**Background**

A toy brand that sells online wants a talking toy robot for children of three and over. It moves on the floor, talks, and obeys a handheld remote control. It travels by parcel, so it must arrive whole and work at the first try, or it comes back.

**Goals**

- Glide forwards and back at 80 mm/s or more on hard floors, turn, and also step with visibly moving legs.
- Play sounds, record and repeat speech, and react to a pat on the head.
- Arms that a child can pose and that stay where they are put.
- A main button on the chest that needs no more than 2.5 N.
- A remote with 17 commands, including stop, that works from 3 m.

**Constraints**

- 150,000 sets a year.
- Robot 280 mm tall and at most 210 mm wide over the arms.
- Remote at most 125 x 65 x 30 mm.
- Robot, remote and all cells together: 570 g.
- Robot supply 4.5 V. Both units run on replaceable AA cells (up to 14.5 x 50.5 mm). Cells are reached only with a tool, the fasteners stay with their covers, and a reversed cell does no harm.
- Stays upright on a surface tilted by 8 degrees.
- Nothing a child can grip comes off at a pull of 90 N. It survives drops of 850 mm onto a hard floor.
- EN 71-1 and EN 62115. Dry indoor use.
- The maker is a general toy factory with plastics, metalwork, woodwork, textile, printing, painting and electronics departments, and the usual suppliers of springs, fasteners, motors, rubber goods, castings and packaging.

The designer's answer:

**What the robot has to carry**

I estimate the robot at 455 g, plus three cells of 23 g: 524 g, or 5.1 N. Moving that is easy. Reaching 0.1 m/s in 0.2 s takes 0.26 N, and rolling drag at an assumed 5% of the weight takes as much again. The child sets the harder cases: a 90 N pull on a foot or fist, and a fall from 850 mm, which is 0.524 x 9.81 x 0.85 = 4.4 J.

**Stepping without a walking machine**

Powered hips and knees would step, but they need more motors and have to balance. Rigid legs on wheels would glide but never step. I put one motor and one driven wheel in each foot and let the legs swing freely. Both wheels together glide. One wheel alone pushes its foot ahead until the hip meets its stop at 10 degrees, and then turns the robot. The hip-to-ankle length is 70.1 mm, so each foot moves 70.1 x sin 10° = 12 mm either way.

Each leg is a parallelogram: the leg shell is one bar and an acetal link inside it is the other, so the sole stays flat. A rocker between the hips sends one leg back as the other goes forward. Moulded pivots have about 0.2 mm of play, which would let the feet rattle. A tension spring in each leg takes it up. With 0.6 mm wire, 41 coils of 4.4 mm mean diameter and 30.5 mm of stretch it pulls about 11 N, against the 0.7 N that a foot weighs.

**The hip carries the leg**

A 90 N pull on a foot acts 17.7 mm out from the root of the hip trunnion. The hollow root, 7.0 mm outside and 3.4 mm inside, has a section modulus of 32 mm³, so the stress is 90 x 17.7 / 32 = 50 MPa. ABS yields at about that or below. The hip blocks are therefore 30% glass-filled nylon, trapped in notched bulkheads between the torso halves. Sideways at the sole, 100 mm below the hip, the same pull gives 90 x 100 / 32 = 280 MPa, which breaks this nylon too: the trunnion must be thicker. A washer-head screw keeps each leg on.

**A drive that fits a shoe**

The motor is a common size 130 type, 4.5 V, 3,300 rpm under load, lying along the foot. A worm would turn the corner in one stage, but it locks, and a child who pushes the robot along would load its teeth. I use a 10-tooth pinion on a 30-tooth crown gear, then two spur stages of 9 to 36: 3 x 4 x 4 = 48 to 1. On a 28 mm wheel that gives 3,300 / 48 x π x 28 = 6,050 mm/min, or 101 mm/s.

The wheel has 0.02 N m in running, which is 1.4 N at the floor for each foot, well above the 0.5 N worked out for the whole robot. Stalled, it has 0.11 N m. The last gear then carries 0.11 / 0.009 = 12 N on teeth 3 mm wide. With a form factor of about 0.3 that is 27 MPa, under half of acetal's yield of about 60. The crown gear and the gear after it run on 2 mm steel pins and the wheel on a 3 mm steel axle.

The driven wheel stands 31.5 mm ahead of the ankle and an idle roller 34.2 mm behind it. On an 8 degree tilt a centre of mass 140 mm up moves back 20 mm, which leaves 14 mm for the cells on the robot's back. They take 69 x 48 / 524 = 6 mm of that; the pack's shell and the arms are still to be summed.

**Arms that hold a pose**

A ratchet clicks and wears, and a bare plastic fit goes slack. Each arm turns on a 16 mm stub between the torso halves, and a rubber ring of 2 mm cord is squeezed there into 1.7 mm. An arm of about 23 g, with its centre some 45 mm out, needs 0.01 N m. I expect 0.02 to 0.05 N m of friction. A 22 mm flange on the stub keeps the arm in.

**Cells, voice and remote**

Three AA cells give 4.5 V. They sit in a back pack, because the torso is full of board, button and hips. Ribs beside each contact stand 0.7 mm proud: a cell's nub passes between them and its flat base does not, so a reversed cell makes no contact. Each door's screw has a 1.7 mm waist and a 2.3 mm thread in a 2.0 mm hole, so it stays with the door.

The speaker sits behind vents in the back of the head. The microphone stands in a sleeve on the mouth window, so that it hears the port and not the hollow head. A steel plate under the crown insert senses a pat.

For 3 m in one room infrared should be enough, and radio would add an approval. The receiver looks out through the dark mouth window. The remote has 17 silicone keys with carbon pills over one board. It measures 111 x 59 x 26.6 mm and takes two AA cells.

**Shells split where the eye accepts a seam**

At 150,000 sets a year the shells are injection moulded in ABS, which is tough and takes screws and solvent. Head, torso and arms part into front and rear; legs and feet part into inner and outer halves. Screws enter from the rear or the inner side, where they show least. Walls are 1.1 mm on limbs and 1.2 to 1.4 mm on head and torso, to hold the mass down. Every half draws straight off its core, so most moulds need no slides. Upper arms, cuffs and outer thighs fit either side, which saves three moulds. Lenses, mouth window and light arc are polycarbonate, and the tyres are TPE.

**Wires, assembly and repair**

Two wires run down each leg, with slack at hip and ankle, and lie in an open notch at the thigh's seam, so they go in with the plug already fitted. The cells' and speaker's plugs each fit only their own socket on the main board. The two motor plugs are alike and need marking.

Arms and legs are built aside; each gearbox goes into its foot and the foot into its leg. Legs, rocker, arms and head are laid in the rear torso, and the chest closes over them with five screws. The straps and then the pack follow. All 52 screws can be undone; the solvent-bonded fists and straps cannot.

**Check against the brief**

- Speed: met on the motor's rating at 4.5 V, 101 mm/s against 80. Below about 1.2 V a cell it is missed, which calls for a lower reduction. Turning and stepping: to be tested.
- Sound, recording and head pat: provided for, but the boards' chips aren't drawn yet; to be tested.
- Height 280 mm: met, 238 to the head's centre and 42 above. Width: met, about 182 mm over the forearms against 210.
- Remote size: met, 111 x 59 x 26.6 mm against 125 x 65 x 30. Seventeen commands: met, one key each, stop included. Range of 3 m: to be tested, also from behind.
- Chest button: the switch takes 1.6 N; pressing at the edge adds guide friction, to be tested.
- Mass: missed. I budgeted 400 g for the robot, 55 g for the remote and 115 g for five cells. The pieces come to an estimated 455, 58 and 115 g, 628 g in all. Thinner walls would cost strength in a drop, and I allow 5%, or 31 g, for errors in the estimate and the slipping joints in the legs. So I ask the buyer: may the set weigh 660 g?
- 4.5 V supply, tool access, captive screws and reversed-cell guard: met by design. AA cells: the thickest, 14.5 mm, have 14.55 mm under the door's ribs, too little for moulding tolerance, so these ribs must be shorter.
- Tilt of 8 degrees, arm hold, 90 N pull and 850 mm drop: to be tested, as are both standards and the parcel, whose box is still to be designed. The leg link, its upper pin or the hip trunnion is expected to break in the pull and the drop.

Weak spots: moves are timed without encoders, so the path drifts as the cells fade. Many boss and rib roots are sharp, which matters in a drop; they need a radius of about 0.4 mm, a third of the wall. A child who bends a foot by its toe works on the thin leg link through a lever of 58 to 9.5 mm. At 90 N that is 90 x 58 / 9.5 = 550 N, which bends the link's upper pin, 16 mm out from a root of 16 mm³, at some 550 MPa; glass-filled nylon breaks below 200. The link needs a joint that slips before the link buckles or the pin breaks, and then resets, at a load still to be worked out and tested. The model that follows has neither this joint, the thicker trunnion, the shorter door ribs nor the rounded roots, and can't be released without all four.

design.py (build123d, millimetres) builds the pieces and their assembly, and ends with product, the parts list, where each made piece names the folder of its shop programs. Its other words: bodies: what moves as one, the first standing still; joins: how the copies of a body hold; joints: a tree, each at 0 in the pose drawn; flexible: thin and springy; stops: copies that meet at the end of a range; loops: pins that close a linkage; couples: gears, screws, belts and cables; followers: pushed along until they touch; rolls: how it runs on the floor; springs: their two ends; cables: drawn only; order: each copy with the way it comes from, and how far; show: about six seconds of the product at work; set: formed after fitting; along: threaded on before the wire is fixed; beside: lies by the product; yearly: how many are made in a year; spec: the ratings, loads, sizes and flows of such a product; drives: what moves each axis. Part 1 of 4:

FILE: design.py
import functools
import math
from bisect import bisect
from itertools import accumulate

from build123d import *
from build123d.topology import SkipClean

# The robot faces -y and its left hand is at +x. Left limbs are drawn; the right ones are their mirror images.
# A row of a shell is (place along it, from, to across it, from, to along the mould's pull, fullness, parting).

SkipClean.clean = False  # lofted faces are left as the cuts make them

WALL, WALL_CROWN = 1.4, 1.2  # head and torso: at the seam, and in the middle of each half
THIN = 1.1  # limbs, trim and pack
DRAFT = 0.7
SHUT_OFF = 3.5  # the draft of an edge past which a mould's halves shut on each other
COVE, SMALL_COVE = 0.6, 0.5  # the radius of inside corners, and of those that another piece comes near
PLAY = 0.25  # on the diameter of a moulded pivot
GAP = 0.15  # round a piece of trim
LINE_W, LINE_DEEP = 0.6, 0.2  # panel lines
FRONT, SIDE, TOP = Plane.XZ, Plane.YZ, Plane.XY  # seen from the front, from the left and from above

# Thread-forming screws and their bosses: (thread, length, head diameter, head height)
SHORT_SCREW, SCREW, LONG_SCREW = (2.3, 6, 4.4, 1.9), (2.3, 8, 4.4, 1.9), (2.6, 10, 4.9, 2.15)
WASHER = (9, 0.7)  # under the head of a hip screw: diameter, thickness
WELL_WALL, WELL_FLOOR = 1.0, 1.6
DOWEL_D, DOWEL_L = 2.4, 3
PRESS = 0.05  # a wheel axle has knurls that stand 0.15 more on the diameter; it is drawn plain

# Head, about its centre. Depths are measured forward from the seam.
HEAD_Z = 238
HEAD_ALONG = Plane(origin=(0, 0, 0), x_dir=(1, 0, 0), z_dir=(0, -1, 0))
HEAD_HALF = [(0, 39.2, 42.3), (12, 38.6, 41.8), (23, 36.8, 39.9), (33, 33.7, 35.8), (39, 30.7, 31.7), (43.5, 26.5, 27)]  # x, half height, half depth
HEAD_ROWS = [(s * x, -h, h, -d, d, 2.1, 0) for s, half in ((-1, HEAD_HALF[:0:-1]), (1, HEAD_HALF)) for x, h, d in half]
EAR_X, EAR_LEAN = 47.3, 4  # the face of the ear's rim
EAR_RIM_D, EAR_RING_D, EAR_RING_H, EAR_CAP_D, EAR_DIMPLE_D = 61, 50, 8.7, 31, 17
EAR_FLANGE_D, EAR_FLANGE, FLANGE = 54, 1.1, 1.4
CROWN_H, CROWN_RIM = 2.2, 1.3
CROWN_HALF = [(0, 29.5), (13, 28.8), (24, 25), (30.3, 17), (32, 0), (30.3, -17), (24, -25), (13, -28.8), (0, -29.5)]
CROWN_LUG_W, CROWN_LUG_T = 7, 1.6
CROWN_FOOT, CROWN_FOOT_T = (20, 24.1), 1  # in front of the seam and behind it, each foot runs out into the skirt
TOUCH_W, TOUCH_L, TOUCH_H = 34, 31, 0.6
TOUCH_FLOOR, TOUCH_CEILING, TOUCH_SCREWS, TOUCH_PLATE = 33, 39.8, [(-8, 0), (8, 0)], (24, 19, 0.4, 6)  # plate: width, length, thickness, corner radius
TOUCH_HOLE, TOUCH_RIB_Y, TOUCH_WIRE = 5.1, 4, (0, -7.3)
EYE_X, EYE_Z, EYE_DEPTH, EYE_D, IRIS_D, PUPIL_D = 21, 8, 39.5, 21, 17.5, 10
EYE_TILT, EYE_TURN = 19, 39  # how the face slopes at the eye, and which way
MOUTH_W, MOUTH_TOP, MOUTH_SIDE, MOUTH_H = 25, -8.5, 2.5, 8
MIC_AT, MIC_PORT_D = (0, -13.3), 2.2
MIC_SLEEVE_D = 8.4
EYE_SEAT, EYE_STEP, MOUTH_SEAT, MOUTH_LEG_X = 29.5, 34, 35, 10.5
HEAD_BOARD_AT, BOARD_T = EYE_SEAT - FLANGE, 1.2
HEAD_BOARD_HALF = [(0, 16), (25, 16, 2), (29.5, 9, 2), (29.5, 0, 2), (24, -14, 2), (14, -18, 2), (0, -18)]
HEAD_BOARD_SCREWS = [(-20, -9), (20, -9)]
HEAD_SOCKET, TOUCH_PAD, MIC = (0, -3.5), (0, 13.5), (6, 2.7, 2.54)  # capsule: diameter, height, pitch of its pins
HEAD_SCREWS, HEAD_JOINT = [(s * x, z) for x, z in ((24, 22), (23, -23)) for s in (-1, 1)], 13
SPEAKER_D, SPEAKER_H, SPEAKER_RIM, SPEAKER_CUP_D, SPEAKER_SEAT = 36, 5.5, 2.4, 16, -33
SPEAKER_SCREWS, SPEAKER_POST = [(-23, 0), (23, 0)], -29.5
VENT_D, VENT_RINGS = 2.4, [(0, 1), (4.4, 6), (8.8, 12), (13.2, 18)]  # radius and count
NECK_D, NECK_Z = 51, 197
NECK_WALL, SPIGOT_D, SPIGOT_FLANGE_D, NECK_KEY = 1.6, 30, 36, (19, 2)
TORSO_GATE_X, GATE_RELIEF = 22.5, (4, 2.4, 0.7)  # the torso is gated under the neck, where a pocket (width, reach from the seam, depth) clears the scar

# Torso, at its heights above the floor. Depths are measured forward from the seam.
UPRIGHT = Plane(origin=(0, 0, 0), x_dir=(0, 0, 1), z_dir=(0, -1, 0))
TORSO_HALF = [(94.5, 38.5, 34, 2.35), (134, 41.5, 37.5, 2.3), (148, 42, 38.5, 2.4), (166, 40, 38, 2.6), (181, 35.5, 34.5, 2.8), (191, 31, 29.8, 2.7), (199, 26.3, 25, 2.3)]  # z, half width, half depth, fullness
TORSO_ROWS, BELLY = [(z, -w, w, -d, d, n, 0) for z, w, d, n in TORSO_HALF], (23, "dome")
HIP_OPENING, HIP_OPENING_AT = [(42.4, 127.5), (18.6, 92.5), (18.6, 80), (60, 80), (60, 127.5)], 11  # its outline at this depth
WAIST_Z, WAIST_W, WAIST_DEEP = 139.5, 2.6, 0.6
BELLY_LINE, HIP_LINE = [(7.5, 132), (3.7, 127), (3.7, 98)], [(37.5, 124.5), (31.5, 122), (23.5, 105.5)]
ARC_Z, ARC_R, ARC_W, ARC_SPAN, ARC_PROUD = 152.5, 31.5, 8, 72, 2.4
BUTTON_Z, BEZEL_DEPTH, BEZEL_DOME = 153, 43.5, 50
BEZEL_HALF = [(0, 20), (12.5, 17.8), (21, 11.8), (24, 3), (20, -9.5), (11.5, -19.3), (0, -23)]
BUTTON_HALF = [(0, 14.3), (9.5, 12.4), (15.2, 8.3), (17.2, 2.5), (13.6, -6.6), (6.8, -13.6), (0, -15.6)]
ARC_FOOT, BUTTON_SEAT, BUTTON_TRAVEL, TACT_H = 19, 35, 1.0, 4.7  # the switch is 5 high when free, and the button rests 0.3 into its 1.3 of travel
ARC_LAND = [(ARC_FOOT, 168.8), (23.6, 176), (25.2, 179.5)]  # depth, z: along this line the arc's flange ends in a land
MAIN_BOARD_AT, PLUG_PITCH = 24, {"PH": 2, "XH": 2.5, "ZH": 1.5}  # JST series
MAIN_BOARD_HALF = [(0, 186.5), (12, 186.5, 2), (20, 179.5, 2), (27, 174, 2), (30, 160, 2), (30, 141.5, 2), (21, 141.5, 2), (21, 127, 2), (0, 127)]
MAIN_BOARD_SCREWS = [(0, 176.5), (-26, 146), (26, 146)]
SOCKETS = {"supply": (15, 131), "left motor": (7, 131), "right motor": (-7, 131), "head": (-11, 168.5), "speaker": (11, 168.5)}  # on the back of the board
PLUGS = {"supply": "XH", "left motor": "PH", "right motor": "PH", "head": "PH", "speaker": "ZH"}  # supply, motors and speaker have two ways each, and none fits another's socket
BEZEL_LEGS, ARC_LEGS = [(0, 130.3), (-20.8, 164.3), (20.8, 164.3)], [(-15.8, 180), (15.8, 180)]
TORSO_SCREWS, TORSO_JOINT = [(s * x, z) for x, z in ((24, 185.5), (27, 135)) for s in (-1, 1)], 10
SHOULDER_X, SHOULDER_Z = 59.5, 176
COLLAR_D, COLLAR_RIM_D, COLLAR_RIM_X, COLLAR_X = 38, 42, 44, 51
COLLAR_END = 1.9  # the wall behind which the arm's flange bears
STUB_D, STUB_FLANGE_D, GLAND_X, RING_CORD, RING_SQUEEZE = 16, 22, (43.2, 44.2, 46.5), 2, 0.3  # the shoulder's bearing and friction ring
STRAP_ROWS, STRAP_TOP = [(149.5, 43.2, 8), (153, 43.3, 15.5), (159, 43.3, 22), (168, 43.1, 25.5), (180, 41.8, 25.8), (190, 39.3, 22.5), (199, 36.3, 17.5)], 198  # z, outer x, half depth
STRAP_PEGS, PEG_D = [(31.5, 186), (36.5, 168)], 3

PACK_W, PACK_FRONT, PACK_BACK, PACK_Z, PACK_EDGE = 65, -18, -57.5, (110, 186.5, 196.5), 3.5  # bottom, top at the back, top at the neck
PACK_LAND = [(21, 109), (19.9, 113), (21, 118), (23, 124), (25.3, 132), (27.2, 145), (27.8, 153), (26.4, 168), (23.5, 177)]  # y, z: along this line each side wall ends in a land
CELL_D, CELL_L, CELL_PITCH = 14.3, 50.3, 15  # IEC R6 (AA)
CONTACT_T, CONTACT_W, CONTACT_H, BRIDGE_H = 0.4, 6, 12, 2
TAG_W, TAG_L, TAG_BEND, TAG_HOLE = 3.2, 4.6, 0.4, (1, 1.6)  # a tag goes through the bay's floor and is bent over; hole: diameter, distance from the tip
GUARD_T, GUARD_PROUD = 1.3, 0.7  # ribs beside each contact: a cell's nub, 1 high or more, passes between them, and its flat base does not
SPRING_D, SPRING_WIRE, SPRING_FITTED, SPRING_FREE, SPRING_COILS = 5.5, 0.5, 4.5, 8, 3
BAY_L, BAY_DEEP, CELL_UP, DOOR_T = CELL_L + SPRING_FITTED + 2 * CONTACT_T, 17, 7.6, 1.4
DOOR_SCREW, DOOR_SEAT, HOOK_W = -BAY_L / 2 - 6.5, 13.4, 4
SHANK_D, SHANK_L, KEEPER_D = 1.7, 2.2, 2.0  # a door's screw is waisted, and its thread keeps it in this hole
BAY_Z, CELL_RIBS = 151.5, (-20, 0, 20)
PACK_SCREWS, PACK_WIRE, PLUG_HOLE = [(-7.5, 168), (7.5, 138)], (17.5, 128), 10  # the hole passes a two-way JST XH plug
SWITCH_AT, SWITCH_HOLES, SWITCH_SEAT, SWITCH_TRAVEL = (17, 116.5), 15, -50.3, 3
SWITCH_LEVER, SWITCH_WELL = 6, (10, 6, 4.2)  # the lever ends inside a well (width, height, depth), where a fall cannot strike it

# Arms: the ball about its centre, the forearm and fist from the elbow
BALL_D, ARM_SPLAY, ELBOW_BEND, ELBOW_AT = 38.6, 14, 18, 23.5
ARM_POSE = {"left": 60, "right": 30}  # degrees forward of hanging
BALL_LINE = [(-4, 18.3), (-4, -1.5), (18.7, 0.5)]
STUB_WALL = 1.8
BALL_SCREW, BALL_DOWEL = [(3, s * (STUB_D - STUB_WALL) / 2) for s in (-1, 1)]  # a web runs from each to the stub's wall
UPPER_ARM_D, UPPER_ARM_RIM, BALL_FOOT = 18.5, (19.3, 1.5), 17.2  # rim: diameter, height
SPOOL_D, SPOOL_FLATS, SPOOL_FLANGE_D, SPOOL_BORE, SPOOL_WALL = 14.2, 12.6, 16.6, 9.8, 1.8
HANGING = Plane(origin=(0, 0, 0), x_dir=(0, 0, -1), z_dir=(0, -1, 0))
FOREARM_ROWS = [(-1.2, -10.5, 10, -10.3, 10.3, 2.2, 0), (4, -12.4, 12.2, -12.6, 12.6, 2.3, 0), (13, -13.3, 14, -14, 14, 2.3, 0), (25, -14, 15, -14.8, 14.8, 2.3, 0), (38, -14.3, 14.7, -14.5, 14.5, 2.2, 0), (55, -14.3, 13.7, -13.7, 13.7, 2.1, 0)]
FOREARM_TOP, FOREARM_END = 1, [(-20, -33), (-2, -33, 14), (8, -41, 25), (15.5, -55)]
FOREARM_LINE = [(7.5, 3), (9.8, -8), (11.5, -30.5), (-8.5, -20.5), (-8.5, -7), (-6.5, 3)]
FOREARM_SCREWS = [(0, -10), (0, -24)]
CUFF_D, CUFF_TOP, CUFF_RIM, CUFF_PROUD, CUFF_WAY = 23.6, -28.3, 1.5, 4, -120
WRIST_D, WRIST_Z = 20.3, (-55.5, -18)
FIST = [(-13, -36.8, 2), (-3.6, -36.8, 9), (6, -45, 12), (11.3, -56.5, 2), (5, -67.5, 2), (-8, -68, 2), (-15, -57.5, 2)]
FIST_DEPTH, KNUCKLE, FINGER = 12.3, 3.6, 5.8
THUMB_AT, THUMB_D, THUMB_DEPTH = (-13.5, -47.5), 11, (11, 4)  # front, rear
FIST_PIN = (-2, -57)

# Legs and feet, from the seam between their halves and above the floor
LEG_X, HIP_Z, ANKLE_Z = 39, 111, 41
STRIDE, SWING = 3.5, 10  # degrees by which the left leg stands forward and the right one back; how far a leg swings each way
LEG_L = (HIP_Z - ANKLE_Z) / math.cos(math.radians(STRIDE))
STANDING = Plane(origin=(0, 0, 0), x_dir=(0, 0, 1), z_dir=(1, 0, 0))
THIGH_ROWS, THIGH_DOME = [(76, -15.8, 15.8, -17, 13.4, 2.15, 0), (95, -16.2, 16.2, -17.3, 13.7, 2.15, 0), (121.5, -16, 16, -17, 13.5, 2.1, 0)], (15, "dome")
THIGH_FOOT, THIGH_LINE_Z = 77.5, 97
THIGH_SCREW, THIGH_DOWEL, LEG_PEGS = (0, 93), (0, 119), [(-6, 80.7), (6, 80.7)]
THIGH_WEB = 6.5  # from the seam: it passes the spring and the motor's lead
THIGH_WIRE, WIRE_NOTCH = (5.2, 117.3), 3.4  # the floor and width of a notch that is open to the seam: the motor's lead is laid in with its plug on
SHIN_ROWS = [(31, -20, 28, -24.3, 24.3, 2.5, 0), (45, -20.5, 28.5, -24.7, 24.7, 2.5, 0), (58, -20.5, 26.5, -23.8, 23, 2.4, 0), (75, -19.7, 22.3, -21.5, 19.3, 2.3, 0), (94, -18.4, 18.6, -19.4, 15.8, 2.2, 0)]
SHIN_TOP = (87.3, 10)  # height at the seam, and its slope in degrees
SHIN_HEM = [(-34, 58), (-17, 37.5, 20), (-3, 33, 14), (10, 36.5, 14), (26, 50)]
SHIN_LINE, SHIN_SCREWS = [(-8, 68), (-19, 58), (-27, 54.5)], [(-18.5, 73), (16.7, 60.3)]
SHIN_LAND = 5.5  # from the seam: here the wall behind the rear screw's well ends
SHOE_R, SHOE_Z, TOE_Y, HEEL_Y, SHOE_TOP, TONGUE_Y = 25, 19, -29, 15, 36, -31.5
TONGUE_R, TONGUE_Z, TONGUE_T = 18.5, 30, 3.5
SHOE_SCREW, TOE_LINE = (2, 30.3), [(-32, 36.5), (-29.5, 28), (-23, 19)]
SHOE_DOWELS, SHOE_FOOT, SOLE_RIBS = [(-46.6, 32.9), (34.2, 30.6)], 15.9, (-11, 12)
SOLE_R, SOLE_Z, TOE_SCREW = 29, (3.5, 18.5), (-53.5, 10.5)

# Hips, all. Each leg and its link are a parallelogram that hangs on a hip block; the rocker swings the legs against each other.
# A spring in each leg pulls the foot up against both bars and the leg against the rocker, so every pivot stays on one side of its play.
# Its slant also offsets the weight, which would spread the stride: a foot that is driven alone steps with less force than turns the robot.
BLOCK_X, BLOCK_Y, BLOCK_Z = (4.15, 21.3), (-6, 13), (102, 116)
BLOCK_WALL, BLOCK_END, BLOCK_PLAY, BLOCK_DRAFT = 1.3, 2.2, 0.05, 0.55
BULKHEADS, BULKHEAD_T, BULKHEAD_TOP = (6.4, 17.2), 1.3, 125
TRUNNION_D, HUB_D, HUB_X, END_PLAY = 6.7, 9.6, 21.5, 0.1
LINK_BACK, LINK_DROP, LINK_X, LINK_T, LINK_W = 9.5, 6, -1.5, 3.4, 4.2
LINK_PIN, LINK_PIN_END, STOP_D = 3.5, 5.6, 5.2  # the upper pin's thick root stops the leg's swing
LEG_SPRING_D, LEG_SPRING_WIRE, LEG_SPRING_COILS, LEG_SPRING_FREE, LEG_SPRING_FITTED = 5, 0.6, 41, 25.5, 56
LEG_SPRING_X, SPRING_PIN_AT, SPRING_PIN_D = 3, (4, 44), 2.8
ROCKER_FRONT, ROCKER_END, ROCKER_T, ROCKER_DEEP, ROCKER_BALL, ROCKER_HUB = 11, 26.5, 3, (9, 3.6), 5, (10.2, 7)  # deep: at the hub, at the ball; hub: diameter, length
PELVIS_JOINT = 15.5  # the fifth torso screw lies between the hips, and the rocker turns on its well

# Foot drive, all. 10:30, 9:36 and 9:36 make 48:1; 3300 rpm at the motor is 101 mm/s on the floor.
MODULE, BACKLASH, SHIFT = 0.5, 0.06, 0.35
MOTOR_TEETH, CROWN_TEETH, SMALL_TEETH, LARGE_TEETH = 10, 30, 9, 36
SHAFT_D, SHAFT_L, SHAFT_PLAY, GEAR_HUB = 2, 20, 0.15, 4
AXLE_D, AXLE_L, AXLE_HUB = 3, 33, 6.4
CROWN_LAYERS, CROWN_FACE, MIDDLE_LAYERS, WHEEL_LAYER = (-4.5, -3.3, -2.2), (7.3, 8.3), (-7.3, -4.95, 2), (-1.3, 1.7)  # layers: across the gearbox, from its seam; face: inner and outer radius of the crown's teeth
SHAFT_END, SHAFT_SEAT, AXLE_SEAT, CROWN_FLOAT = 8.5, 3.15, 5.2, 0.08  # likewise; the seats are the faces of the outer half's bosses
PINION_AT, PINION_L, PINION_END, PINION_PRESS = 3.9, 6, 0.9, 0.04  # it is closed at one end, and grips a plain shaft
BOX_X, BOX_ROOM, BOX_WALL = -6.7, 7.9, 1.1
TOWER_X, TOWER_Y, TOWER_Z = 14, (-18.5, 15), (28.6, 42.5, 50)  # its foot, its top at the rear and at the front
TOWER_R = (7, 4)  # its corners: front, rear
WHEEL_D, WHEEL_X, TYRE_T, ROLLER_D, ROLLER_X, ROLLER_BORE = 28, (3.8, 15), 2.5, 15, (0.2, 6.6), 5.1
TYRE_STRETCH = 0.6  # on the diameter
CENTRES = MODULE * (SMALL_TEETH + LARGE_TEETH) / 2
WHEEL_AT, ROLLER_AT = (-31.5, WHEEL_D / 2), (34.2, ROLLER_D / 2)  # the roller stands far enough back for a slope of 10 degrees
SOLE_SCREWS = [TOE_SCREW, ROLLER_AT]  # the roller runs on the heel screw's boss
MIDDLE_WAY, CROWN_WAY = 50, -28  # directions from one shaft to the next
MIDDLE_AT = (WHEEL_AT[0] + CENTRES * math.cos(math.radians(MIDDLE_WAY)), WHEEL_AT[1] + CENTRES * math.sin(math.radians(MIDDLE_WAY)))
CROWN_AT = (MIDDLE_AT[0] + CENTRES * math.cos(math.radians(CROWN_WAY)), MIDDLE_AT[1] + CENTRES * math.sin(math.radians(CROWN_WAY)))
MOTOR_D, MOTOR_FLATS, MOTOR_L, MOTOR_SHAFT, MOTOR_BOSS = 20.4, 15.4, 25.1, 9.4, (6.15, 1.6, 2.1)  # size 130; boss: diameter, front, rear
MOTOR_Y, MOTOR_TAG = CROWN_AT[0] + PINION_AT + PINION_END + 0.1 + MOTOR_SHAFT, 7.6
BOX_SCREWS = [(-10, 42), (-4.5, 9.1)]
ANKLE_D, ANKLE_L = 5, 5

# Remote, about its centre
REMOTE_HALF = [(0, 55.5), (15, 51.8), (25.2, 40.5), (29, 26), (29.5, 10), (28.2, -14), (25.4, -36), (16.8, -51), (0, -55.5)]
REMOTE_FACE, REMOTE_BACK, REMOTE_WALL, KEY_TOP = 6, -18.6, 1.6, 8
REMOTE_EDGES = (2.6, 7)  # face, back
PAD_Y, ARROW, ARROW_SPREAD = 26.2, [(0, 21, 1.3), (-10.8, 9.2, 1.3), (10.8, 9.2, 1.3)], 2.5  # the side arrows stand so much further out
ROUND_KEYS = [(0, PAD_Y, 11.3, 9.3, 0), (19.8, 12.3, 10.6, 9, 10), (0, -2, 13.5, 10.6, 0), (0, -15.4, 13.7, 10.8, 0), (0, -45, 13, 10.6, 0),
              *[(s * x, y, w, h, s * turn) for s in (-1, 1) for x, y, w, h, turn in ((18, 0, 13.3, 10.5, 12), (16.8, -13.7, 13.4, 10.6, 12), (11.3, -27.4, 17, 11, 8), (14.2, -39.8, 12.4, 10.6, 15))]]  # x, y, width, height, turn
REMOTE_LINES = [(26.5, 4, -1.8), (26, -10.5, -16.3), (24.5, -22.5, -28.6)]  # the end of each arc, and its height in the middle
LAMP_AT, EMITTER_Y = (-14.7, 40.7), 50.2
STOP_DISH = (19, 14.5, 2, 0.5)  # round the stop key: width, height, width of its slope, depth
MAT_T, MAT_ROOM, KEY_TRAVEL, REMOTE_BAY_Y = 0.8, 1.8, 0.85, -6
SKIRT_RUN, SKIRT_RISE, SKIRT_T = 1, 0.9, 0.55  # the cone on which each key buckles; measured square to its face it is 0.4 thick
PILL_D, PILL_T, AIR_WAY = 4, 0.5, (1, 0.2)
MAT_PIN_D = (2.4, 1.3)  # shoulder, tip
MAT_PINS = [(s * x, y) for x, y in ((19, 37.5), (11, 7.5), (8.6, -7.6), (21.6, -32.8)) for s in (-1, 1)] + [(0, -34.5)]
REMOTE_BOARD_AT = REMOTE_FACE - REMOTE_WALL - MAT_ROOM - BOARD_T
MAT_AT = REMOTE_BOARD_AT + BOARD_T
REMOTE_BOARD_HALF = [(0, 43.4), (12.3, 43.4, 1), (13, 45, 1), (18.5, 45, 2), (25.5, 32, 2), (26.5, 10, 2), (25.3, -19.3, 1), (19.4, -19.3, 1), (19.4, -25.3, 1), (24.5, -25.3, 1), (22.2, -39.5, 4), (16.6, -47.8, 4), (6, -52.3, 4), (0, -52.3)]
REMOTE_POSTS = [(s * x, y) for x, y in ((11, 12), (11, -8), (11, -28), (9.5, 30), (10, -42)) for s in (-1, 1)]
EMITTER_PADS, JOINT_ROOM = {"anode": (11, 40.8), "cathode": (14, 40.8)}, 2.6  # clear of the keys, each under a hole in the mat
REMOTE_SOCKET = (17.5, 29)  # JST PH, surface mount, on the back of the board
LED_D, LED_FLANGE, LED_H, LED_LEADS = 3, 3.8, 5.2, 4
REMOTE_SCREWS, REMOTE_JOINT = [(s * x, y) for x, y in ((9, 46.4), (22.3, -22.3)) for s in (-1, 1)], -3
REMOTE_AT, REMOTE_TURN = (105, -100), -55


# ---------------------------------------------------------------- sculpted bodies

def section(x, y0, y1, z0, z1, n, mid, slope, side):
    """The outline across X at x: y0 to y1 wide at height mid, z0 to z1 high. n: 2 an ellipse, 3 full, 6 nearly square; (above, below) if they differ. Both halves lean in from mid by slope, the draft."""
    y, half, edges = (y0 + y1) / 2, (y1 - y0) / 2, []
    for high, power in zip((z1 - mid, z0 - mid), n if isinstance(n, tuple) else (n, n)):
        if abs(high) < 1e-6:
            edges.append(Edge.make_line((x, y1, mid), (x, y0, mid)))
            continue
        lean = min(slope * abs(high), 0.6 * half)
        turns = [k * math.pi / 400 for k in range(401)]
        rise = [abs(math.sin(t)) ** (2 / power) if 0 < k < 400 else 0 for k, t in enumerate(turns)]
        fine = [Vector(x, y + (half - lean * r) * math.copysign(abs(math.cos(t)) ** (2 / power), math.cos(t)), mid + high * r) for t, r in zip(turns, rise)]
        run = [0, *accumulate((b - a).length for a, b in zip(fine, fine[1:]))]
        spots = [(bisect(run, s := run[-1] * k / 12) - 1, s) for k in range(1, 12)]
        points = [fine[0], *(fine[i] + (fine[i + 1] - fine[i]) * ((s - run[i]) / (run[i + 1] - run[i])) for i, s in spots), fine[-1]]
        ways = [Vector(0, -lean, way * high).normalized() * (run[-1] / 12) for way in (1, -1)]
        edges.append(Edge.make_spline(points, ways, parameters=list(range(13)), scale=False))
    return Wire([edges[side < 0], Edge.make_line((x, y0, mid), (x, y1, mid))] if side else edges)


def rounded(s, depth, how):
    """Rows that close the end s over depth: a "dome", a barrel about "y" or "z" (which narrows at its tip, for draft), or "flat" with an edge of that radius."""
    x, y0, y1, z0, z1, n, mid = s
    y, out = (y0 + y1) / 2, []
    for f in (0.12, 0.2, 0.3, 0.4, 0.5, 0.6, 0.7, 0.8, 0.87, 0.93, 0.97, 0.99, 1):
        fy, fz = {"dome": (f, f), "y": (1, f), "z": (f, 1 - (1 - f) ** 4 * 1.3), "flat": (1, 1)}[how]
        edge = abs(depth) * (1 - f) * (how == "flat")
        out.append((x + depth * (1 - math.sqrt(1 - f * f)), y + (y0 - y) * fy + edge, y + (y1 - y) * fy - edge, mid + (z0 - mid) * fz + edge, mid + (z1 - mid) * fz - edge, n, mid))
    return out


def even(rows):
    """Rows at even steps, on curves that pass through the given ones and never overshoot them: a loft through uneven sections bulges."""
    flat = [(*r[:5], *(r[5] if isinstance(r[5], tuple) else (r[5], r[5])), r[6]) for r in rows]
    steps = [math.hypot(b[0] - a[0], max(abs(v - u) for u, v in zip(a[1:5], b[1:5]))) for a, b in zip(flat, flat[1:])]
    rates = [[(v - u) / h for u, v in zip(a, b)] for a, b, h in zip(flat, flat[1:], steps)]
    slopes = [rates[0], *([2 * p * q / (p + q) if p * q > 0 else 0 for p, q in zip(a, b)] for a, b in zip(rates, rates[1:])), rates[-1]]
    out, count = [], 18
    for i in range(count):
        s, k = i * sum(steps) / (count - 1), 0
        while k < len(steps) - 1 and s > steps[k]:
            s, k = s - steps[k], k + 1
        t, h = s / steps[k], steps[k]
        r = [(1 + 2 * t) * (1 - t) ** 2 * a + t * (1 - t) ** 2 * h * p + t * t * (3 - 2 * t) * b + t * t * (t - 1) * h * q for a, b, p, q in zip(flat[k], flat[k + 1], slopes[k], slopes[k + 1])]
        out.append((*r[:5], (r[5], r[6]), r[7]))
    return out


def laid(rows, wall, start, end, past):
    rows = [(*r[:5], r[5] if len(r) > 5 else 2.5, r[6] if len(r) > 6 else (r[3] + r[4]) / 2) for r in rows]
    if wall:
        slope = lambda k, i: (rows[min(k + 1, len(rows) - 1)][i] - rows[max(k - 1, 0)][i]) / (rows[min(k + 1, len(rows) - 1)][0] - rows[max(k - 1, 0)][0])
        rows = [(r[0], *(r[i] + wall * math.hypot(1, slope(k, i)) * (1 if i % 2 else -1) for i in range(1, 5)), *r[5:]) for k, r in enumerate(rows)]
    for way, how in ((1, start), (-1, end)):
        first, rest = (rows[0], rows[1:]) if way > 0 else (rows[-1], rows[-2::-1])
        first = (first[0] + way * (wall if how else -past * bool(wall)), *first[1:])
        rows = ((rounded(first, way * max(how[0] - wall, 1), how[1]) if how else [first]) + rest)[::way]
    return even(rows)


def body(rows, wall=0.0, start=None, end=None, side=0, past=1.0, draft=1.5, at=Plane.XY):
    """A smooth solid along X through rows (x, y0, y1, z0, z1, n, mid); n and mid may be left off; mid = z0 (a flat bottom) is for solid bodies with square or dome ends only.
    start, end: (depth, "dome", "y", "z" or "flat") closes that end inside the first or last x, round or with an edge radius, and the next row lies further in than depth; None cuts it square and leaves it open.
    With wall: the room inside, which runs past an open end. side: 1 or -1 gives only what lies above or below mid; a room then reaches 1 past it, so that a half shell is the one less the other. at: where X, Y and Z lie."""
    rows = [(*r[:6], r[6] - side * bool(wall)) for r in laid(rows, wall, start, end, past)]
    near = [(rows[max(k - 1, 0)], rows[min(k + 1, len(rows) - 1)]) for k in range(len(rows))]
    steep = [min(math.hypot(1, max(abs(b[1] - a[1]), abs(b[2] - a[2])) / (b[0] - a[0])), 4) for a, b in near]
    return Solid.make_loft([at * section(*r, math.tan(math.radians(draft)) * s, side) for r, s in zip(rows, steep)])


def thinned(rows, wall):
    """The rows of a room whose wall thins from the seam to the middle of each half."""
    deeper = max(wall, 0) * (1 - WALL_CROWN / WALL)
    return [(*r[:3], r[3] - deeper, r[4] + deeper, *r[5:]) for r in rows]


# ---------------------------------------------------------------- plain features

cut = functools.partial(add, mode=Mode.SUBTRACT)


def outline(*corners):
    """A flat face through corners (u, v) or (u, v, radius)."""
    with BuildSketch() as sketch:
        with BuildLine():
            Polyline(*[c[:2] for c in corners], close=True)
        make_face()
        for corner in corners:
            if len(corner) > 2:
                fillet(sketch.vertices().sort_by_distance((*corner[:2], 0))[0], corner[2])
    return sketch.face()


def oblong(u0, u1, v0, v1, radius=0):
    return outline(*[(u, v, radius) if radius else (u, v) for u, v in ((u0, v0), (u1, v0), (u1, v1), (u0, v1))])


def both_ways(half):
    """The whole of an outline of which the half at +u is given, from the top down."""
    return [*half, *[(-p[0], *p[1:]) for p in reversed(half) if p[0]]]


def smooth(points):
    """A flat face inside a closed spline, which is level at its first point."""
    return Face(Wire([Edge.make_spline([Vector(*p) for p in (*points, points[0])], [Vector(1, 0)] * 2, scale=False)]))


def grown(face, by):
    """A flat face with its edge moved outward."""
    wire = face.outer_wire()
    if not by:
        return face
    if all(e.geom_type in (GeomType.LINE, GeomType.CIRCLE) for e in wire.edges()):
        return Face(wire.offset_2d(by, kind=Kind.INTERSECTION))
    box = wire.bounding_box()
    fu, fv, c = 1 + 2 * by / box.size.X, 1 + 2 * by / box.size.Y, box.center()
    return Face(wire.transform_geometry(Matrix([[fu, 0, 0, c.X * (1 - fu)], [0, fv, 0, c.Y * (1 - fv)], [0, 0, 1, 0], [0, 0, 0, 1]])))


def slab(plane, face, h0, h1):
    """A face extruded from h0 to h1 along a plane's normal."""
    return Solid.extrude(plane.offset(h0) * face, plane.z_dir * (h1 - h0))


def rib(plane, face, root, tip, draft=DRAFT):
    """A drafted extrusion that has the face's size at its tip and widens towards its root."""
    wide = grown(face, abs(tip - root) * math.tan(math.radians(draft)))
    return Solid.make_loft([plane.offset(root) * wide.outer_wire(), plane.offset(tip) * face.outer_wire()], ruled=True)


def taper(plane, face, root, tip, draft=DRAFT):
    """A drafted extrusion that has the face's size at its root; a negative draft widens it."""
    narrow = grown(face, -abs(tip - root) * math.tan(math.radians(draft)))
    return Solid.make_loft([plane.offset(root) * face.outer_wire(), plane.offset(tip) * narrow.outer_wire()], ruled=True)


def both_tapers(plane, face, reach):
    """Drafted both ways from a parting in the plane."""
    narrow = grown(face, -reach * math.tan(math.radians(DRAFT))).outer_wire()
    return Solid.make_loft([plane.offset(-reach) * narrow, plane * face.outer_wire(), plane.offset(reach) * narrow], ruled=True)


def turned(plane, at, profile):
    """A profile of (radius, height) or (radius, height, corner radius), revolved about the plane's normal through at."""
    return plane * Pos(*at) * Solid.revolve(Plane.XZ * outline(*profile), 360, Axis.Z)


def pin(plane, at, d, root, tip, draft=DRAFT, lead=0.0):
    """A drafted pin, or the hole that it leaves: d at its tip, which has a chamfer of lead."""
    wide, way = d / 2 + abs(tip - root) * math.tan(math.radians(draft)), math.copysign(lead, tip - root)
    return turned(plane, at, [(0, root), (wide, root), *([(d / 2, tip - way), (d / 2 - lead, tip)] if lead else [(d / 2, tip)]), (0, tip)])


def bore(plane, at, d, mouth, floor, lead=0.3, draft=0.0):
    """A hole with a lead-in chamfer at its mouth."""
    way, wide = math.copysign(lead, floor - mouth), d / 2 + abs(floor - mouth) * math.tan(math.radians(draft))
    return turned(plane, at, [(0, mouth - way), (wide + lead, mouth - way), (wide + lead, mouth), (wide, mouth + way), (d / 2, floor), (0, floor)])


def beyond(plane, h, way=1):
    """All that lies past the height h."""
    return slab(plane, oblong(-400, 400, -400, 400), h, h + 400 * way)


def stroke(points, width=LINE_W, radius=0):
    """A flat face along a line through points, whose corners are rounded by radius."""
    with BuildSketch() as sketch:
        with BuildLine() as line:
            FilletPolyline(*points, radius=radius) if radius else Polyline(*points)
            offset(amount=width / 2, side=Side.BOTH)
        make_face()
    return sketch.face()


def polar(radius, angle):
    return radius * math.cos(math.radians(angle)), radius * math.sin(math.radians(angle))


def inside_corners(part):
    """The edges at which two faces of a part meet in a sharp hollow corner."""
    faces, corners = {}, []
    for face in part.faces():
        for edge in face.edges():
            faces.setdefault(edge, []).append(face)
    for edge, both in faces.items():
        first, second = (face.normal_at(edge @ 0.5) for face in (both[0], both[-1]))
        if first.get_angle(second) > 40 and first.cross(second).dot(edge % 0.5) < 0:
            corners.append(edge)
    return ShapeList(corners)


def other_hand(part):
    with BuildPart() as image:
        add(part.mirror(Plane.YZ), clean=False)
    return image.part


def boss(plane, at, root, tip, screw=SCREW):
    return pin(plane, at, 2 * screw[0] + 0.2, root, tip, 0.6)


def pilot(plane, at, tip, floor, screw=SCREW):
    """The cored hole in which a screw forms its thread."""
    return bore(plane, at, 0.8 * screw[0] - 0.02 * abs(floor - tip), tip, floor, draft=0.55)


def well(plane, at, mouth, foot, screw=SCREW, wall=WELL_WALL):
    """The tube that sinks a screw's head, down to the boss that it stands on."""
    return pin(plane, at, screw[2] + 0.6 + 2 * wall, mouth, foot, 0.6)


def well_hole(plane, at, mouth, foot, screw=SCREW):
    way = math.copysign(1, foot - mouth)
    r, floor = screw[2] / 2 + 0.3, foot - way * WELL_FLOOR
    return turned(plane, at, [(0, mouth), (r + abs(floor - mouth) * math.tan(math.radians(0.6)), mouth), (r, floor), (screw[0] / 2 + 0.15, floor), (screw[0] / 2 + 0.15, foot + way * 0.01), (0, foot + way * 0.01)])


def disc(d, at=(0, 0)):
    return Face(Wire.make_circle(d / 2, Plane((*at, 0))))


def oval(w, h, at=(0, 0), turn=0):
    return Pos(*at) * Rot(0, 0, turn) * Face(Wire.make_ellipse(w / 2, h / 2))


def fasten(plane, spots, root, skin, wells, joint=0, screw=SCREW, deep=None):
    """Gives the half shell that is being built its screw wells, or the bosses that meet them. root lies outside its wall."""
    if wells:
        add([well(plane, at, root, joint, screw) & skin for at in spots])
        cut([well_hole(plane, at, root, joint, screw) for at in spots])
    else:
        add([boss(plane, at, root, joint, screw) & skin for at in spots])
        cut([pilot(plane, at, joint, joint + math.copysign(deep or screw[1] - 0.4, root - joint), screw) for at in spots])


def dowel(plane, at, root, skin, socket, fit=0.1, joint=0):
    """Gives it a post up to the seam, with a dowel or with the socket for one."""
    way = math.copysign(1, root - joint)
    add(pin(plane, at, DOWEL_D + 2, root, joint, 0.6) & skin)
    if socket:
        cut(bore(plane, at, DOWEL_D + fit, joint, joint + way * (DOWEL_L + 0.4)))
    else:
        add(pin(plane, at, DOWEL_D, joint + way, joint - way * DOWEL_L, 0, 0.3))

# ---------------------------------------------------------------- head


@functools.cache
def head_body(wall=0.0, side=0):
    return body(thinned(HEAD_ROWS, wall), wall, side=side, at=HEAD_ALONG)


def ear_plane(s):
    out, down = polar(1, EAR_LEAN)
    return Plane(origin=(s * EAR_X, 0, 0), x_dir=(0, 1, 0), z_dir=(s * out, 0, -down))


def ear_rim(s, wall=0.0):
    r = EAR_RIM_D / 2 - wall
    return turned(ear_plane(s), (0, 0), [(0, -10 - wall), (r, -10 - wall), (r, -0.2 - wall, 3.5 - wall), (EAR_RING_D / 2 - 5, 0.2 - wall), (0, 0.2 - wall)])


def neck(wall=0.0):
    foot = NECK_Z - HEAD_Z + 0.1 + wall
    return slab(TOP, disc(NECK_D - 2 * wall), foot - 1, -26) & both_tapers(FRONT, oblong(-40, 40, foot, 0), 30)


def gate_relief(side, grow=0.0):
    (w, reach, deep), foot = GATE_RELIEF, NECK_Z - HEAD_Z
    return taper(FRONT, grown(oblong(TORSO_GATE_X - w / 2, TORSO_GATE_X + w / 2, foot - 0.2, foot + deep), grow), -side, side * (reach + grow), SHUT_OFF)


def crown_face(grow=0.0):
    return grown(smooth(both_ways(CROWN_HALF)), grow)


def eye_place(s):
    """On the face's seam plane, turned so that the face falls away towards +x."""
    return Location(FRONT) * Pos(s * EYE_X, EYE_Z) * Rot(0, 0, 90 + s * (EYE_TURN - 90))


def mouth_face(grow=0.0):
    x, top = MOUTH_W / 2 + grow, MOUTH_TOP + grow
    with BuildSketch() as mouth:
        with BuildLine():
            Polyline((-x, MOUTH_TOP - MOUTH_SIDE - grow / 2), (-x, top), (x, top), (x, MOUTH_TOP - MOUTH_SIDE - grow / 2))
            ThreePointArc((x, MOUTH_TOP - MOUTH_SIDE - grow / 2), (0, MOUTH_TOP - MOUTH_H - grow), (-x, MOUTH_TOP - MOUTH_SIDE - grow / 2))
        make_face()
    return mouth.face()


def head_half(side):
    """Front (1) or rear (-1) of the head, with its ear rims, the crown's rim and the neck."""
    half, foot = beyond(FRONT, 0, side), NECK_Z - HEAD_Z
    under = foot - NECK_WALL - 0.2
    with BuildPart() as shell:
        add(head_body(0, side), clean=False)
        add(head_body(0.2 - CROWN_H, side) & slab(TOP, crown_face(GAP + CROWN_RIM), 20, 60) & half)
        add([part & half for part in (ear_rim(1), ear_rim(-1), neck())])
        add(slab(TOP, disc(SPIGOT_D), under - 1, foot + 1) & half)
        add(slab(TOP, disc(SPIGOT_FLANGE_D), under - 3, under + 1) & taper(FRONT, oblong(-30, 30, under - NECK_WALL, under), 0, 20 * side))
        add(slab(FRONT, oblong(-NECK_KEY[0], NECK_KEY[0], under - 1, foot + 1), 0, side * NECK_KEY[1]))  # keys it against turning
        if side > 0:  # the lip
            add(head_body(WALL / 2 + 0.05, side) & slab(SIDE, oblong(-1, 0.9, -50, 50), -36, 36))
        else:
            cut(head_body(WALL / 2 - 0.05, side) & slab(SIDE, oblong(-2, 1.1, -50, 50), -36.2, 36.2))
        cut(head_body(WALL, side))
        cut([ear_rim(1, WALL), ear_rim(-1, WALL), neck(NECK_WALL)])
        cut([slab(TOP, crown_face(GAP), 24, 60), slab(TOP, disc(SPIGOT_D - 2 * THIN), under - 5, foot + 5), gate_relief(side)])
        for s in (1, -1):
            back, r = -WALL - 2 * EAR_FLANGE - 0.45, EAR_RING_D / 2 + GAP
            cut(slab(ear_plane(s), disc(2 * r), -4, 2))
            ring = slab(TOP, disc(EAR_RIM_D - 2) - disc(2 * r), back - 3, back + 2) & rib(SIDE, oblong(-35, 35, back - 1.4, back), -32 * side, 0, 0.6)
            add(ear_plane(s) * ring)  # backs the ear's flanges
    return shell.part


def make_face_shell():
    skin = head_body(WALL * 0.6)
    eyes = [(s * EYE_X, EYE_Z) for s in (1, -1)]
    with BuildPart() as face:
        add(head_half(1), clean=False)
        add([boss(FRONT, at, 45, HEAD_JOINT, LONG_SCREW) & skin for at in HEAD_SCREWS])
        add([boss(FRONT, at, 45, HEAD_BOARD_AT) & skin for at in HEAD_BOARD_SCREWS])
        add([pin(FRONT, at, IRIS_D + 2 * GAP + 2.6, 45, EYE_SEAT, 1) & skin for at in eyes])
        add(rib(FRONT, mouth_face(GAP + 1.3), 45, MOUTH_SEAT) & skin)
        cut([pin(FRONT, at, IRIS_D + 2 * GAP - 0.05, EYE_SEAT - 1, 44, 0.9) for at in eyes])
        cut([eye_place(s) * slab(TOP, oblong(-12, 0, -1.4, 1.4), EYE_SEAT - 1, EYE_SEAT + 2.2) for s in (1, -1)])  # clocks each mask
        cut(rib(FRONT, mouth_face(GAP), MOUTH_SEAT - 1, 44, 0.6))
        for at in eyes:
            cut(slab(FRONT, disc(EYE_D + LINE_W, at) - disc(EYE_D - LINE_W, at), 25, 50) - head_body(LINE_DEEP))
        cut([pilot(FRONT, at, HEAD_JOINT, HEAD_JOINT + 13, LONG_SCREW) for at in HEAD_SCREWS])
        cut([pilot(FRONT, at, HEAD_BOARD_AT, HEAD_BOARD_AT + 7.5) for at in HEAD_BOARD_SCREWS])
    return face.part


def head_foot(at):
    """Where a rear screw's well ends: the upper two clamp the crown's lugs."""
    return HEAD_JOINT - CROWN_LUG_T * (at[1] > 0)


def make_rear_head_shell():
    skin, r = head_body(WALL * 0.6), SPEAKER_D / 2
    with BuildPart() as rear:
        add(head_half(-1), clean=False)
        add([well(FRONT, at, -40, head_foot(at), LONG_SCREW) & skin for at in HEAD_SCREWS])
        add(turned(FRONT, (0, 0), [(r - 1.7, -45), (r + 1.5, -45), (r + 1.3, SPEAKER_SEAT + 1), (r + GAP, SPEAKER_SEAT + 1), (r + GAP, SPEAKER_SEAT), (r - 1.5, SPEAKER_SEAT)]) & skin)
        add([boss(FRONT, at, -45, SPEAKER_POST) & skin for at in SPEAKER_SCREWS])
        cut([well_hole(FRONT, at, -40, head_foot(at), LONG_SCREW) for at in HEAD_SCREWS])
        cut([pilot(FRONT, at, SPEAKER_POST, SPEAKER_POST - 7) for at in SPEAKER_SCREWS])
        cut([slab(FRONT, disc(VENT_D, polar(radius, 360 * k / count)), -45, -34) for radius, count in VENT_RINGS for k in range(count)])
    return rear.part


def insert_relief(grow=0.0):
    """A window in the foot of the crown's pocket, which clears the insert's gate."""
    return slab(TOP, grown(oblong(-1.6, 1.6, TOUCH_L / 2 - 0.8, TOUCH_L / 2 + 2.5), grow), TOUCH_FLOOR - 2 * THIN, TOUCH_FLOOR + 2)


def crown_feet(x, z):
    """Two ribs over a head screw: the crown stands on its boss and on its well, and the lug between them holds it down."""
    seats = {-1: boss(FRONT, (x, z), 45, HEAD_JOINT, LONG_SCREW), 1: well(FRONT, (x, z), -40, head_foot((x, z)), LONG_SCREW)}
    (near, far), half = CROWN_FOOT, CROWN_FOOT_T / 2
    return [(rib(TOP, oblong(x - half, x + half, s * near, s * far), 45, z, 0.6) & head_body(THIN / 2 - CROWN_H)) - seat for s, seat in seats.items()]


def make_crown_panel():
    with BuildPart() as room:  # its front half
        add(head_body(THIN - CROWN_H) & rib(TOP, crown_face(-1.4), 19, 45) & beyond(FRONT, 0), clean=False)
        fillet(room.edges().filter_by(lambda edge: edge.center().Z > 24).sort_by(Axis.Y)[0], COVE)
    with BuildPart() as crown:
        add(head_body(-CROWN_H) & taper(TOP, crown_face(), 24, 45, 0.55), clean=False)
        cut([room.part, room.part.mirror(FRONT)])
        cut(head_body(1.2))  # leaves a short skirt inside the head's rim
        add(rib(TOP, oval(TOUCH_W + 3.2, TOUCH_L + 3.2), 45, TOUCH_FLOOR - THIN) & head_body(THIN / 2 - CROWN_H))
        for x, z in HEAD_SCREWS[:2]:
            add(rib(TOP, oblong(x - CROWN_LUG_W / 2, x + CROWN_LUG_W / 2, -HEAD_JOINT + 0.06, CROWN_LUG_T - HEAD_JOINT - 0.06, SMALL_COVE), 45, z - 3.5, 0.6) & head_body(THIN / 2 - CROWN_H))
            cut(slab(FRONT, disc(LONG_SCREW[0] + 0.3, (x, z)), 0, 20))
        cut(rib(TOP, oval(TOUCH_W + 2 * GAP, TOUCH_L + 2 * GAP), 45, TOUCH_FLOOR))
        fillet(inside_corners(crown.part), SMALL_COVE)
        add([foot for at in HEAD_SCREWS[:2] for foot in crown_feet(*at)])
        add([rib(TOP, oblong(-4.5, 4.5, s * TOUCH_RIB_Y - 0.5, s * TOUCH_RIB_Y + 0.5), TOUCH_FLOOR - 0.5, TOUCH_CEILING - TOUCH_PLATE[2]) for s in (1, -1)])  # press the plate against the insert
        cut([slab(TOP, disc(SCREW[0] + 0.3, at), 25, TOUCH_FLOOR + 1) for at in (*TOUCH_SCREWS, TOUCH_WIRE)])
        cut(insert_relief())
    return crown.part

def make_crown_insert():
    top = -CROWN_H - TOUCH_H
    with BuildPart() as insert:
        add(head_body(top) & rib(TOP, oval(TOUCH_W - 0.2, TOUCH_L - 0.2), TOUCH_FLOOR, 43), clean=False)
        chamfer(insert.faces().sort_by(Axis.Z)[0].edges(), SMALL_COVE - 0.1)  # clears the cove of its pocket
        cut(head_body(top + THIN) & rib(TOP, oval(TOUCH_W - 3, TOUCH_L - 3), TOUCH_FLOOR - 1, TOUCH_CEILING))
        add([boss(TOP, at, 41, TOUCH_FLOOR) for at in TOUCH_SCREWS])
        cut([pilot(TOP, at, TOUCH_FLOOR, TOUCH_CEILING) for at in TOUCH_SCREWS])
    return insert.part


def make_touch_plate():  # the electrode of the touch sensor, which lies against the insert's flat ceiling
    w, l, t, corner = TOUCH_PLATE
    with BuildPart() as plate:
        with BuildSketch():
            RectangleRounded(w, l, corner)
            with Locations(*TOUCH_SCREWS):
                Circle(TOUCH_HOLE / 2, mode=Mode.SUBTRACT)
        extrude(amount=t)
    return plate.part


def make_ear_ring():
    r, inner, seat = EAR_RING_D / 2, EAR_CAP_D / 2 + GAP, -WALL - 0.15
    with BuildPart() as ring:
        add(turned(TOP, (0, 0), [(r - THIN + 0.1, seat - EAR_FLANGE), (EAR_FLANGE_D / 2, seat - EAR_FLANGE), (EAR_FLANGE_D / 2, seat), (r, seat), (r - 0.2, EAR_RING_H, 4.4), (inner + 0.1, EAR_RING_H, 4.4), (inner, 2),
                                 (inner + THIN - 0.1, 2), (inner + THIN + 0.1, EAR_RING_H - THIN, 4.4 - THIN), (r - 0.2 - THIN, EAR_RING_H - THIN, 4.4 - THIN)]))
    return ring.part


def make_ear_cap():
    r, dimple, seat, top = EAR_CAP_D / 2, EAR_DIMPLE_D / 2, -WALL - 0.15 - EAR_FLANGE, EAR_RING_H + 0.2
    with BuildPart() as cap:
        with BuildSketch(Plane.XZ):
            with BuildLine():
                Polyline((0, top - 0.7), (dimple - 1.5, top - 1), (dimple, top))
                ThreePointArc((dimple, top), (12.5, top - 1.6), (r - 0.2, 4.5))
                Polyline((r - 0.2, 4.5), (r, seat), (EAR_FLANGE_D / 2, seat), (EAR_FLANGE_D / 2, seat - EAR_FLANGE), (r - THIN + 0.1, seat - EAR_FLANGE), (r - THIN - 0.2, 4))
                ThreePointArc((r - THIN - 0.2, 4), (11.5, top - 2.7), (dimple - 1, top - 2.1))
                Polyline((dimple - 1, top - 2.1), (0, top - 1.9), (0, top - 0.7))
            make_face()
        revolve(axis=Axis.Z)
    return cap.part


def eye_dome(proud):
    return Pos(0, 0, EYE_DEPTH + proud) * Rot(0, EYE_TILT, 0) * Pos(0, 0, -45) * Rot(90, 0, 90) * Solid.make_sphere(45)


def pupil_flange(grow=0.0):
    return (disc(PUPIL_D + 3.4 + 2 * grow) & oblong(-10, PUPIL_D / 2 + 0.6 + grow, -10, 10)).face()


def make_eye_mask():  # keeps each lamp's light in the pupil
    with BuildPart() as mask:
        add(pin(TOP, (0, 0), IRIS_D, HEAD_BOARD_AT, 44, 0.6) & eye_dome(0.2), clean=False)
        add([slab(TOP, disc(IRIS_D + 2.6), HEAD_BOARD_AT, EYE_SEAT), slab(TOP, oblong(-IRIS_D / 2 - 1.2, -7.5, -1.25, 1.25), EYE_SEAT, EYE_SEAT + 2)])
        cut([rib(TOP, pupil_flange(0.1), HEAD_BOARD_AT - 1, EYE_STEP, 0.6), pin(TOP, (0, 0), PUPIL_D + 0.2, EYE_STEP - 1, 44, 0.6)])
        cut(pin(TOP, (0, -PUPIL_D / 2 - 1), 3, HEAD_BOARD_AT - 1, HEAD_BOARD_AT + 2))  # clears the lens's gate
    return mask.part


def make_eye_lens():
    with BuildPart() as lens:
        add(pin(TOP, (0, 0), PUPIL_D, EYE_STEP, 44, 0.6) & eye_dome(0.5), clean=False)
        add(rib(TOP, pupil_flange(), HEAD_BOARD_AT, EYE_STEP - 0.05, 0.6))
        add(slab(TOP, disc(PUPIL_D + 0.25), EYE_STEP - 1, EYE_STEP))
        cut(pin(TOP, (0, 0), PUPIL_D - 2.6, HEAD_BOARD_AT - 1, 44, 0.6) & eye_dome(-1.3))
        cut(pin(TOP, (0, 0), PUPIL_D - 1.4, HEAD_BOARD_AT - 1, EYE_STEP - 1.5, 0.6))
    return lens.part


def make_mouth_window():
    room, behind = rib(FRONT, mouth_face(-1.3), MOUTH_SEAT - 2, 44, 0.6) & head_body(1.9), beyond(FRONT, MOUTH_SEAT - FLANGE, -1)
    sleeve = pin(FRONT, MIC_AT, MIC_SLEEVE_D, 40, HEAD_BOARD_AT, 0.55) - bore(FRONT, MIC_AT, MIC[0], HEAD_BOARD_AT, 40, draft=0.55)
    with BuildPart() as window:
        add(rib(FRONT, mouth_face(), MOUTH_SEAT, 44, 0.6) & head_body(0.2), clean=False)
        add(slab(FRONT, mouth_face(1.5), MOUTH_SEAT - FLANGE, MOUTH_SEAT))
        cut(room - sleeve)
        add(sleeve & behind)  # takes the microphone and ends on the board, so that the capsule hears the port and not the hollow head
        cut(slab(FRONT, disc(MIC_PORT_D, MIC_AT), 30, 50))
        add([rib(FRONT, oblong(s * (MOUTH_LEG_X + 1.5), s * (MOUTH_LEG_X + 3), MOUTH_TOP - 3, MOUTH_TOP + 1), MOUTH_SEAT - 1, HEAD_BOARD_AT) for s in (1, -1)])  # the board bears on these legs
    return window.part


def make_speaker_clamp():
    rim, r = SPEAKER_SEAT + 1.2, SPEAKER_D / 2
    with BuildPart() as clamp:
        add(turned(FRONT, (0, 0), [(r - 1.7, rim), (r - 0.1, rim), (r + 0.05, SPEAKER_POST + THIN), (r - 1.85, SPEAKER_POST + THIN)]))
        for s in (1, -1):
            add(slab(FRONT, outline((s * (r - 2), -4), (s * (r + 8.5), -3.3, 3), (s * (r + 8.5), 3.3, 3), (s * (r - 2), 4)), SPEAKER_POST, SPEAKER_POST + THIN))
        cut([slab(FRONT, disc(SCREW[0] + 0.3, at), -40, -20) for at in SPEAKER_SCREWS])
    return clamp.part


# ---------------------------------------------------------------- torso


@functools.cache
def torso_body(wall=0.0, side=0):
    return body(thinned(TORSO_ROWS, wall), wall, start=BELLY, side=side, at=UPRIGHT)


def below(z, side):
    """All of one half under a level that falls away from the seam, for draft."""
    return taper(FRONT, oblong(-70, 70, 60, z), 0, 60 * side)


def mirrored(points, s):
    return [(s * p[0], *p[1:]) for p in points]


def collar(s, wall=0.0):
    r, rim, face = COLLAR_D / 2 - wall, COLLAR_RIM_D / 2 - wall, COLLAR_X - wall * COLLAR_END / WALL
    profile = [(0, 22), (r, 22), (r, COLLAR_RIM_X + wall - 0.6), (rim, COLLAR_RIM_X + wall + 0.4, 1.4), (rim, face + 0.3, 3 - wall), (0, face + 0.3)]
    return turned(SIDE, (0, SHOULDER_Z), [(p[0], s * p[1], *p[2:]) for p in profile]) & both_tapers(FRONT, oblong(-face, face, 140, 210), 25)


def thigh_room(s, grow=0.0):
    r = 18.6 + grow
    return turned(TOP, (s * LEG_X, 0), [(0, 80), (r + 1.5, 80), (r, 123.5 + grow, r - 0.5), (0, 123.5 + grow)])


def hip_opening(s, side, grow=0.0):
    wider = (HIP_OPENING_AT + 1) * math.tan(math.radians(SHUT_OFF))
    return taper(FRONT, grown(outline(*mirrored(HIP_OPENING, s)), grow + wider), -side, 40 * side, SHUT_OFF)


def block_face(grow=0.0):
    """A hip block's section. Its top and bottom fall away from the torso's seam, as the notches that hold it do."""
    (front, rear), (low, high), lean = BLOCK_Y, BLOCK_Z, math.tan(math.radians(BLOCK_DRAFT))
    ends = [(rear + grow, rear * lean), (front - grow, -front * lean)]
    (rear_low, front_low), (rear_high, front_high) = ([(y, z + way * (grow - fall), 1.5 + grow) for y, fall in ends] for z, way in ((low, -1), (high, 1)))
    return outline((0, low - grow), rear_low, rear_high, (0, high + grow), front_high, front_low)


def block_body(s, grow, x0, x1):
    return taper(SIDE, block_face(grow + (BLOCK_X[0] - x0) * math.tan(math.radians(BLOCK_DRAFT))), s * x0, s * x1, BLOCK_DRAFT)


def bulkheads(s, side):
    """Two notched ribs that stand on the belly and hold a hip block, and the roof that ties them."""
    roof = oblong(s * BULKHEADS[0], s * BULKHEADS[1], BLOCK_Z[1] - 0.5, BLOCK_Z[1] + BULKHEAD_T)
    with BuildPart() as ribs:
        add([rib(FRONT, face, 36 * side, 0, 0.55) for face in [*[oblong(s * x - BULKHEAD_T / 2, s * x + BULKHEAD_T / 2, 90, BULKHEAD_TOP, SMALL_COVE) for x in BULKHEADS], roof]])
        cut(block_body(s, BLOCK_PLAY, *BLOCK_X))
        if side > 0:  # passes the rocker, and keeps it on its post
            cut(taper(FRONT, oblong(-30, 30, HIP_Z - 5.1, BLOCK_Z[1] + BLOCK_PLAY), 0, ROCKER_FRONT + ROCKER_T / 2 + 0.3, BLOCK_DRAFT))
        else:  # passes the lip
            cut(slab(SIDE, oblong(-1, 1.1, 80, BLOCK_Z[0] - 2.5), -30, 30))
    return ribs.part


def torso_half(side):
    """Front (1) or rear (-1) of the torso, with the shoulder collars and the seats of the hip blocks."""
    half, skin, axis, band = beyond(FRONT, 0, side), torso_body(WALL * 0.6), (0, SHOULDER_Z), WAIST_W / 2 + 1
    with BuildPart() as shell:
        add(torso_body(0, side) & below(NECK_Z, side), clean=False)
        cut(slab(TOP, oblong(-50, 50, -50, 50), WAIST_Z - WAIST_W / 2, WAIST_Z + WAIST_W / 2) - torso_body(WAIST_DEEP))
        for low, high in ((90, WAIST_Z - band - 0.4), (WAIST_Z + band + 0.4, 153)):  # lip and rebate, under and over the waist
            seam = slab(SIDE, oblong(*((-1, 0.9) if side > 0 else (-2, 1.1)), low + side * 0.1, high - side * 0.1), -50, 50)
            add(torso_body(WALL / 2 + 0.05 * side, side) & seam, mode=Mode.ADD if side > 0 else Mode.SUBTRACT)
        add([collar(s) & half for s in (1, -1)])
        backing = slab(FRONT, oblong(-50, 50, WAIST_Z - band, WAIST_Z + band), -3 * side, 50 * side) - slab(FRONT, chest_face(BEZEL_HALF, 1.6), 20, 55)  # behind the waist's groove
        cut((torso_body(WALL, side) & taper(FRONT, oblong(-70, 70, 60, NECK_Z - NECK_WALL), -side * 2, 60 * side)) - (backing - torso_body(WALL + WAIST_DEEP)))
        cut(slab(TOP, disc(SPIGOT_D + 0.3), NECK_Z - 4, NECK_Z + 3))
        cut(slab(FRONT, oblong(-NECK_KEY[0] - GAP, NECK_KEY[0] + GAP, NECK_Z - 2.5, NECK_Z + 3), -side, side * (NECK_KEY[1] + GAP)))
        for s in (1, -1):
            lip, seat, face = GLAND_X
            with BuildPart() as room:
                add(collar(s, WALL), clean=False)
                cut(rib(FRONT, oblong(s * lip, s * face, 150, 202), 22 * side, -side))
            cut(room.part)
            cut(slab(SIDE, disc(STUB_D + PLAY, axis), s * 42, s * 53))
            cut(slab(SIDE, disc(STUB_D + 2 * (RING_CORD - RING_SQUEEZE), axis), s * seat, s * (face + 1)))
            cut(slab(SIDE, disc(STUB_FLANGE_D + 0.8, axis), s * (face + 0.25), s * (COLLAR_X - COLLAR_END - 0.25)))
            cut(hip_opening(s, side))
            cut(thigh_room(s))
            cut([slab(FRONT, disc(PEG_D + 0.1, at), 12 * side, 30 * side) for at in mirrored(STRAP_PEGS, s)])
            add(bulkheads(s, side) & skin)
        pelvis = inside_corners(shell.part).filter_by_position(Axis.X, -BLOCK_X[1], BLOCK_X[1]).filter_by_position(Axis.Z, 0, BULKHEAD_TOP + 1)
        fillet(pelvis.filter_by(GeomType.BSPLINE).filter_by(lambda edge: abs(edge.center().Y) > 2), COVE)  # where the bulkheads meet the belly and their roofs
    return shell.part


def arc_face(grow=0.0):
    with BuildSketch() as arc:
        with BuildLine(mode=Mode.PRIVATE) as middle:
            CenterArc((0, ARC_Z), ARC_R, 90 - ARC_SPAN, 2 * ARC_SPAN)
        SlotArc(middle.edge(), ARC_W + 2 * grow)
    return arc.face()


def chest_face(half, grow=0.0):
    """The bezel's or the button's outline, its points moved outward by grow."""
    points = [Vector(x, z) for x, z in both_ways(half)]
    ways = [(points[k - 1] - points[(k + 1) % len(points)]).normalized() for k in range(len(points))]
    return smooth([(p.X + grow * w.Y, p.Y - grow * w.X + BUTTON_Z) for p, w in zip(points, ways)])


def chest_dome(proud):
    return Pos(0, BEZEL_DOME - BEZEL_DEPTH - proud, BUTTON_Z - 2) * Rot(0, 0, 90) * Solid.make_sphere(BEZEL_DOME)


def torso_screws():
    """Each screw's place, and the depth at which its well meets its boss."""
    return [*[(at, TORSO_JOINT) for at in TORSO_SCREWS], ((0, HIP_Z), PELVIS_JOINT)]
